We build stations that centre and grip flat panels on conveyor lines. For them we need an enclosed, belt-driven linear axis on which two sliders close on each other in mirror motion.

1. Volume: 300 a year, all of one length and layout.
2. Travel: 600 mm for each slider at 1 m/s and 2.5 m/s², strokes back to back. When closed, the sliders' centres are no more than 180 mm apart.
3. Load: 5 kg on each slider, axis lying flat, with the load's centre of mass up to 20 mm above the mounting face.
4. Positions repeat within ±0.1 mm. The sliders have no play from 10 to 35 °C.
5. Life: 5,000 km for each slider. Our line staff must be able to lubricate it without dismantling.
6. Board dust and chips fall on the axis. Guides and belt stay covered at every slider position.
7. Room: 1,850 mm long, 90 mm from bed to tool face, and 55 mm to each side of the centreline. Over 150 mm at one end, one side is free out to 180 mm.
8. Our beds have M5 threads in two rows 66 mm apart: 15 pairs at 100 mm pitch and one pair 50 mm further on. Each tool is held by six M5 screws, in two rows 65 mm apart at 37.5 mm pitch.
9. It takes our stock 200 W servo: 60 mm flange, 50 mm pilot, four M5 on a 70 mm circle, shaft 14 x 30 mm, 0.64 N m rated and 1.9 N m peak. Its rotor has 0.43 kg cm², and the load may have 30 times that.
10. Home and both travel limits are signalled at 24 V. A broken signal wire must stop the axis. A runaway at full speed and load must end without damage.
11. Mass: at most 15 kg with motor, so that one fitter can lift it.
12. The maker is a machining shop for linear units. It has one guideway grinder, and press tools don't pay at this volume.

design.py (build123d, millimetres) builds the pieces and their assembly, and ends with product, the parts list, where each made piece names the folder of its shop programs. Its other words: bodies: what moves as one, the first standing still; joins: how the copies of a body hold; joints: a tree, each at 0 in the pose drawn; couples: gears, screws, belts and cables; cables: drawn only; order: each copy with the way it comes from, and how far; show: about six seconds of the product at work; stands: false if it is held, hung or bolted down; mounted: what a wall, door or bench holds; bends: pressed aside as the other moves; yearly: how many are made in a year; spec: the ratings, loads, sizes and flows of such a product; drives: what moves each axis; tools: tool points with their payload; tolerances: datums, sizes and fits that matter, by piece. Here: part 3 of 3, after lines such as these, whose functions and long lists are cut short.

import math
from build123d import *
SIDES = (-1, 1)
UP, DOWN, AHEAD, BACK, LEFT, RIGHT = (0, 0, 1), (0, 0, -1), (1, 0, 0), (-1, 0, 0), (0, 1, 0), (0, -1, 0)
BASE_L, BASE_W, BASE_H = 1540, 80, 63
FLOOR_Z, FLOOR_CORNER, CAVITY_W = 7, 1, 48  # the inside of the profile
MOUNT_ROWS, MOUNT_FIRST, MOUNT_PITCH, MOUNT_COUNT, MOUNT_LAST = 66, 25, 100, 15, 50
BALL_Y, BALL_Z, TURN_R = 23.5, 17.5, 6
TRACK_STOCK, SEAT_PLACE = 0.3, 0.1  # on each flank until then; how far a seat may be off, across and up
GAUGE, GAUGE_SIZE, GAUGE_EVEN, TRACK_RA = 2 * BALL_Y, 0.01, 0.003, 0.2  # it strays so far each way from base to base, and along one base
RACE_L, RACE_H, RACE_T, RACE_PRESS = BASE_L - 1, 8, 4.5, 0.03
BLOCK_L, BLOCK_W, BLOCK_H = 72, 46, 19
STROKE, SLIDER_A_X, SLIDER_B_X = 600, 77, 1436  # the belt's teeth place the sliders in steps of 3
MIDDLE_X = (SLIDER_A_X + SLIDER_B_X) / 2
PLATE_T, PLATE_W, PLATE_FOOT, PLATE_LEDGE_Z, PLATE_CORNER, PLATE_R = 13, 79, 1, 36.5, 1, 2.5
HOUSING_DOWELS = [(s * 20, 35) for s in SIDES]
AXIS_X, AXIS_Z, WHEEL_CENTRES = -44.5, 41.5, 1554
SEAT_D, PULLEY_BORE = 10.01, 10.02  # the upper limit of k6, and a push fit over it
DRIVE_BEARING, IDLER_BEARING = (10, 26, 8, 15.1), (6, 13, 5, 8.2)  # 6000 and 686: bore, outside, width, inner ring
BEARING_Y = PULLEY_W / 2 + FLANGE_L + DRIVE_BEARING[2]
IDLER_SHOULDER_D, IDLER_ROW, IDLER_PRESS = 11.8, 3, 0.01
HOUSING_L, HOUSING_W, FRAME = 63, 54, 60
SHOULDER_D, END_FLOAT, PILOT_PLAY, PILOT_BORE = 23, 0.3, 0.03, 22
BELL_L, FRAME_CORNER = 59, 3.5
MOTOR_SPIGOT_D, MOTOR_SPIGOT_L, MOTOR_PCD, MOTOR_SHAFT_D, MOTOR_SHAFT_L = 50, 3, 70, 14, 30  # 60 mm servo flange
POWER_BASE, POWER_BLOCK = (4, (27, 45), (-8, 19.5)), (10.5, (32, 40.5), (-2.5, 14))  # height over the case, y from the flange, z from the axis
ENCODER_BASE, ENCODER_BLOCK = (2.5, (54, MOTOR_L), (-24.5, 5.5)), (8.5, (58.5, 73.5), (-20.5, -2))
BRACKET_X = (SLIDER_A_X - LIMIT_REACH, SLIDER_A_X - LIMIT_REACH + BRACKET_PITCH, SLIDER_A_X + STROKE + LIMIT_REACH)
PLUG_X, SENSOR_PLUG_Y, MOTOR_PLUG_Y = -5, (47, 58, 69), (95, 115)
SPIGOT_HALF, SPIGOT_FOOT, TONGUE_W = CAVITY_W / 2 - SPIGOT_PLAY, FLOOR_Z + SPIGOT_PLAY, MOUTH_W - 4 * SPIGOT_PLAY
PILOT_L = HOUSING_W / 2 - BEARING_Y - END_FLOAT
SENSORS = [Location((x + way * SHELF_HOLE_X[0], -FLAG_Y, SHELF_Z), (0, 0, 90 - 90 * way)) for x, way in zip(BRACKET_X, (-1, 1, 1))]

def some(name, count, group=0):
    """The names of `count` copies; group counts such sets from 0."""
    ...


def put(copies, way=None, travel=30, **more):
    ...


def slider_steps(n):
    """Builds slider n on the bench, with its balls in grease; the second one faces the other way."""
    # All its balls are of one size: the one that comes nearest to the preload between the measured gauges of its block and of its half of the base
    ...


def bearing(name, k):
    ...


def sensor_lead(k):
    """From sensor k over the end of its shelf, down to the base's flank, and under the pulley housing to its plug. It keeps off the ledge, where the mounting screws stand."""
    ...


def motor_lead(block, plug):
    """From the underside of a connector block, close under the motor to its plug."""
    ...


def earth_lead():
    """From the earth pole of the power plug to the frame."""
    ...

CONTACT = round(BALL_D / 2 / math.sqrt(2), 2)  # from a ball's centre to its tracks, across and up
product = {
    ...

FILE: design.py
    # Electrics. The servo drive and the controller stand in the machine's cabinet; their cables end at the five plugs beside the motor.
    #   200-240 V AC mains -> 6 A breaker -> contactor -> servo drive with overload trip, 1.3 A rated, 4.6 A peak -> power plug -> 4 x 0.5 mm2 (U, V, W, earth to the case) -> motor
    #   stop button -> safety relay: the servo drive brakes at peak torque (0.06 s from full speed), and 0.2 s later the contactor opens
    #   protective earth -> power plug -> 1.5 mm2, green and yellow -> earth screw in the coupling housing -> frame
    #   5 V, 0.1 A and serial data from the servo drive -> encoder plug -> 3 shielded pairs -> encoder
    #   24 V DC, 3 x 35 mA from the controller, fused 0.5 A -> sensor plugs -> 3 x 0.14 mm2 each (24 V, 0 V, signal) -> rear limit, home and front limit sensors -> NPN inputs
    #   each sensor's socket bridges pin L to 24 V (Light-ON): it conducts while the beam is clear, so a broken lead, a loose plug or a blown fuse stops the axis as a limit does
    "cables": [*map(motor_lead, (POWER_BLOCK, ENCODER_BLOCK), MOTOR_PLUG_Y), earth_lead(), *map(sensor_lead, range(len(SENSORS)))],
    "order": [
        put("Base-1"),
        # An expanding roller head is drawn through the base: it presses both raceways home and rolls the beads over. Their tracks are ground after that, in place.
        *[put(copy, path=[[0, -s * 10, 0], [0, 0, BASE_H]]) for copy, s in zip(some("Raceway", 2), SIDES)],
        put(some("Magnetic strip", 2), UP),
        put(some("Slot nut", 6), AHEAD, BASE_L),
        put("Centre stop-1", UP, BASE_H),
        put(some("Stop screw", 2), UP, BASE_H + 10),
        put(some("Cable clip", 4), RIGHT),
        *[step for k in range(len(BRACKET_X)) for step in (
            {"group": f"sensor {k + 1}", "steps": [
                put(f"Sensor bracket-{k + 1}"), put(f"Slot sensor-{k + 1}", UP), put(some("Sensor screw", 2, k), UP), put(some("Sensor nut", 2, k), DOWN)]},
            put(f"@sensor {k + 1}", RIGHT), put(some("Bracket screw", 2, k), RIGHT))],
        {"group": "slider A", "steps": [
            *slider_steps(0),
            put(some("Belt end clamp", 2), UP, 40),
            put("Sensor flag-1", RIGHT),
            put(some("Flag screw, thread lock", 2), RIGHT)]},
        put("@slider A", BACK, 150),
        {"group": "slider B", "steps": [*slider_steps(1), put("Belt rest-1", UP, 60), put("Rest screw, thread lock-1", UP, 60)]},
        put("@slider B", AHEAD, 180),
        {"group": "drive end", "steps": [
            put("Pulley housing-1"),
            {"group": "pulley shaft", "steps": [
                put("Drive shaft-1"), put(bearing("Drive", 1), RIGHT, 50), put("Pulley flange-1", RIGHT, 40), put("Key-1", UP), put("Drive pulley-1", RIGHT, 40),
                put("Pulley flange-2", RIGHT), put(bearing("Drive", 2), RIGHT), put("Drive shaft clip-1", DOWN)]},
            put("@pulley shaft", LEFT, 60),
            put(some("Housing dowel", 2), AHEAD),
            put("Drive plate-1", AHEAD),
            put(some("Housing screw", 4), AHEAD, 40)]},
        put("@drive end", BACK),
        put(some("Plate screw", 4, 0), BACK, 25),
        {"group": "tensioner", "steps": [
            put("Tension block-1"),
            {"group": "idler wheel", "steps": [
                put("Idler-1"), put("Idler flange-1", LEFT), put("Idler flange-2", RIGHT),
                *[put(bearing("Idler", k + 1), LEFT) for k in range(IDLER_ROW)], put("Idler spacer-1", LEFT), put("Idler spacer-2", RIGHT)]},
            put("@idler wheel", UP),
            put("Idler shaft-1", LEFT, 50),
            put(some("Idler clip", 2), UP)]},
        put("@tensioner", AHEAD, 50),
        # The belt's way lies open under the base's slot. The loose saddle is lifted while the lower run is drawn under it, and turning the pulley draws the belt round.
        # All three clamps are then closed from above: the saddle on the belt's middle teeth, and both ends on slider A.
        put("Belt saddle-1", UP, 50),
        put("Belt-1", in_place="threaded"),
        put(some("Saddle screw, thread lock", 2), UP, 50),
        put(some("Belt back plate", 2), UP),
        put(some("Belt clamp screw, thread lock", 4), UP, 50),
        {"group": "far end", "steps": [
            put("Far plate-1"), {"group": "stop", "steps": [put("Stop bolt-1"), put("Stop nut-1", AHEAD)]}, put("@stop", BACK)]},
        put("@far end", AHEAD, 60),
        put(some("Plate screw", 4, 1), AHEAD),
        put(some("Tension bolt", 2), AHEAD, 40),
        put("Lock screw, thread lock-1", AHEAD),
        put("Coupling housing-1", LEFT, 40),
        put(some("Coupling housing screw", 4), LEFT, 80),
        put("Coupling-1", LEFT, 60),
        put(["Servo motor-1", "Servo rotor-1"], LEFT, 40),
        put(some("Motor screw", 4), LEFT, 100),
        put("Access cover-1", UP),
        put(some("Access cover screw", 2), UP),
        put("Sealing strip-1", UP),
        put(some("Strip clamp", 2), UP),
        put(some("Strip screw", 4), UP),
        put(some("End cap", 4), UP),
        put(some("Slider cover", 2), UP),
        put(some("Cover screw", 8), UP),
        *[put(socket, way, 10) for socket, way in zip(some("Lead socket", 3), (BACK, AHEAD, AHEAD))],
        put([*some("Sensor plug", 3), "Power plug-1", "Encoder plug-1"], AHEAD),
        put("Cable clip-5", path=[[0, 0, -2], [0, -40, 0]]),
        put("Earth terminal-1", AHEAD),
        put("Earth screw-1", AHEAD),
    ],
    "show": [
        {"move": {"slider A": STROKE}, "seconds": 2},
        {"move": {"slider A": 350}, "seconds": 1},
        {"move": {"slider A": 500}, "seconds": 1},
        {"move": {"slider A": 0}, "seconds": 2},
    ],
    "tolerances": {
        "Pulley housing": {"general": "ISO 2768-mK", "datums": [[HOUSING_L / 2, 0, FRAME / 2 - 5], [-HOUSING_L / 2 + 5, HOUSING_W / 2, 0], [0, 0, -FRAME / 2]],
                           "features": [{"at": [0, BEARING_Y, 0], "d": DRIVE_BEARING[1], "size": "H7", "position": 0.05, "ra": 0.8},
                                        *[{"at": [HOUSING_L / 2 - 3, y, z - AXIS_Z], "size": "H7", "position": 0.02} for y, z in HOUSING_DOWELS]]},
        "Drive plate": {"general": "ISO 2768-mK", "datums": [[0, 0, BASE_H + 5], [5, 0, SPIGOT_FOOT], [5, SPIGOT_HALF, BALL_Z]],
                        "features": [{"at": [3 - PLATE_T, y, z], "size": "H7", "position": 0.02} for y, z in HOUSING_DOWELS]},
        "Base": {"general": "ISO 2768-mK", "datums": [[MIDDLE_X, MOUNT_ROWS / 2, 0], [MIDDLE_X, CAVITY_W / 2 + RACE_T, BALL_Z], [0, MOUNT_ROWS / 2, BALL_Z]],
                 "features": [{"at": [MIDDLE_X, -CAVITY_W / 2 - RACE_T, BALL_Z], "place": SEAT_PLACE},
                              *[{"at": [MIDDLE_X, s * (CAVITY_W + RACE_T) / 2, BALL_Z - RACE_H / 2], "place": SEAT_PLACE} for s in SIDES]]},
        # The ball tracks as they are ground and measured in the bolted-down base, each to half of the gauge's band
        "Raceway": {"general": "ISO 2768-mK", "features": [{"at": [0, CONTACT, CONTACT], "position": GAUGE_EVEN, "ra": TRACK_RA}]},
        "Ball block": {"general": "ISO 2768-mK", "datums": [[0, 0, BLOCK_H / 2]],
                       "features": [{"at": [0, s * (BALL_Y - CONTACT), CONTACT], "position": 0.005, "ra": TRACK_RA} for s in SIDES]},
        "Coupling housing": {"general": "ISO 2768-mK", "datums": [[FRAME / 2 - 2, BELL_L, 0], [MOTOR_SPIGOT_D / 2, BELL_L - 2, 0]],
                             "features": [{"at": [MOTOR_SPIGOT_D / 2, BELL_L - 2, 0], "size": "H7"},
                                          {"at": [(DRIVE_BEARING[1] - PILOT_PLAY) / 2, -PILOT_L / 2, 0], "size": "h7", "position": 0.04}]},
        "Drive shaft": {"general": "ISO 2768-mK", "features": [{"at": [SEAT_D / 2, 0, BEARING_Y - 4], "size": [-0.009, 0], "ra": 0.8}]},
    },
    "stands": False,
    "mounted": ["Base-1"],
    "spec": {
        "grams": 12000,
        "watts": 200,
        "mates": [["Coupling housing-1", f"PCD {MOTOR_PCD}"]],
    },
}
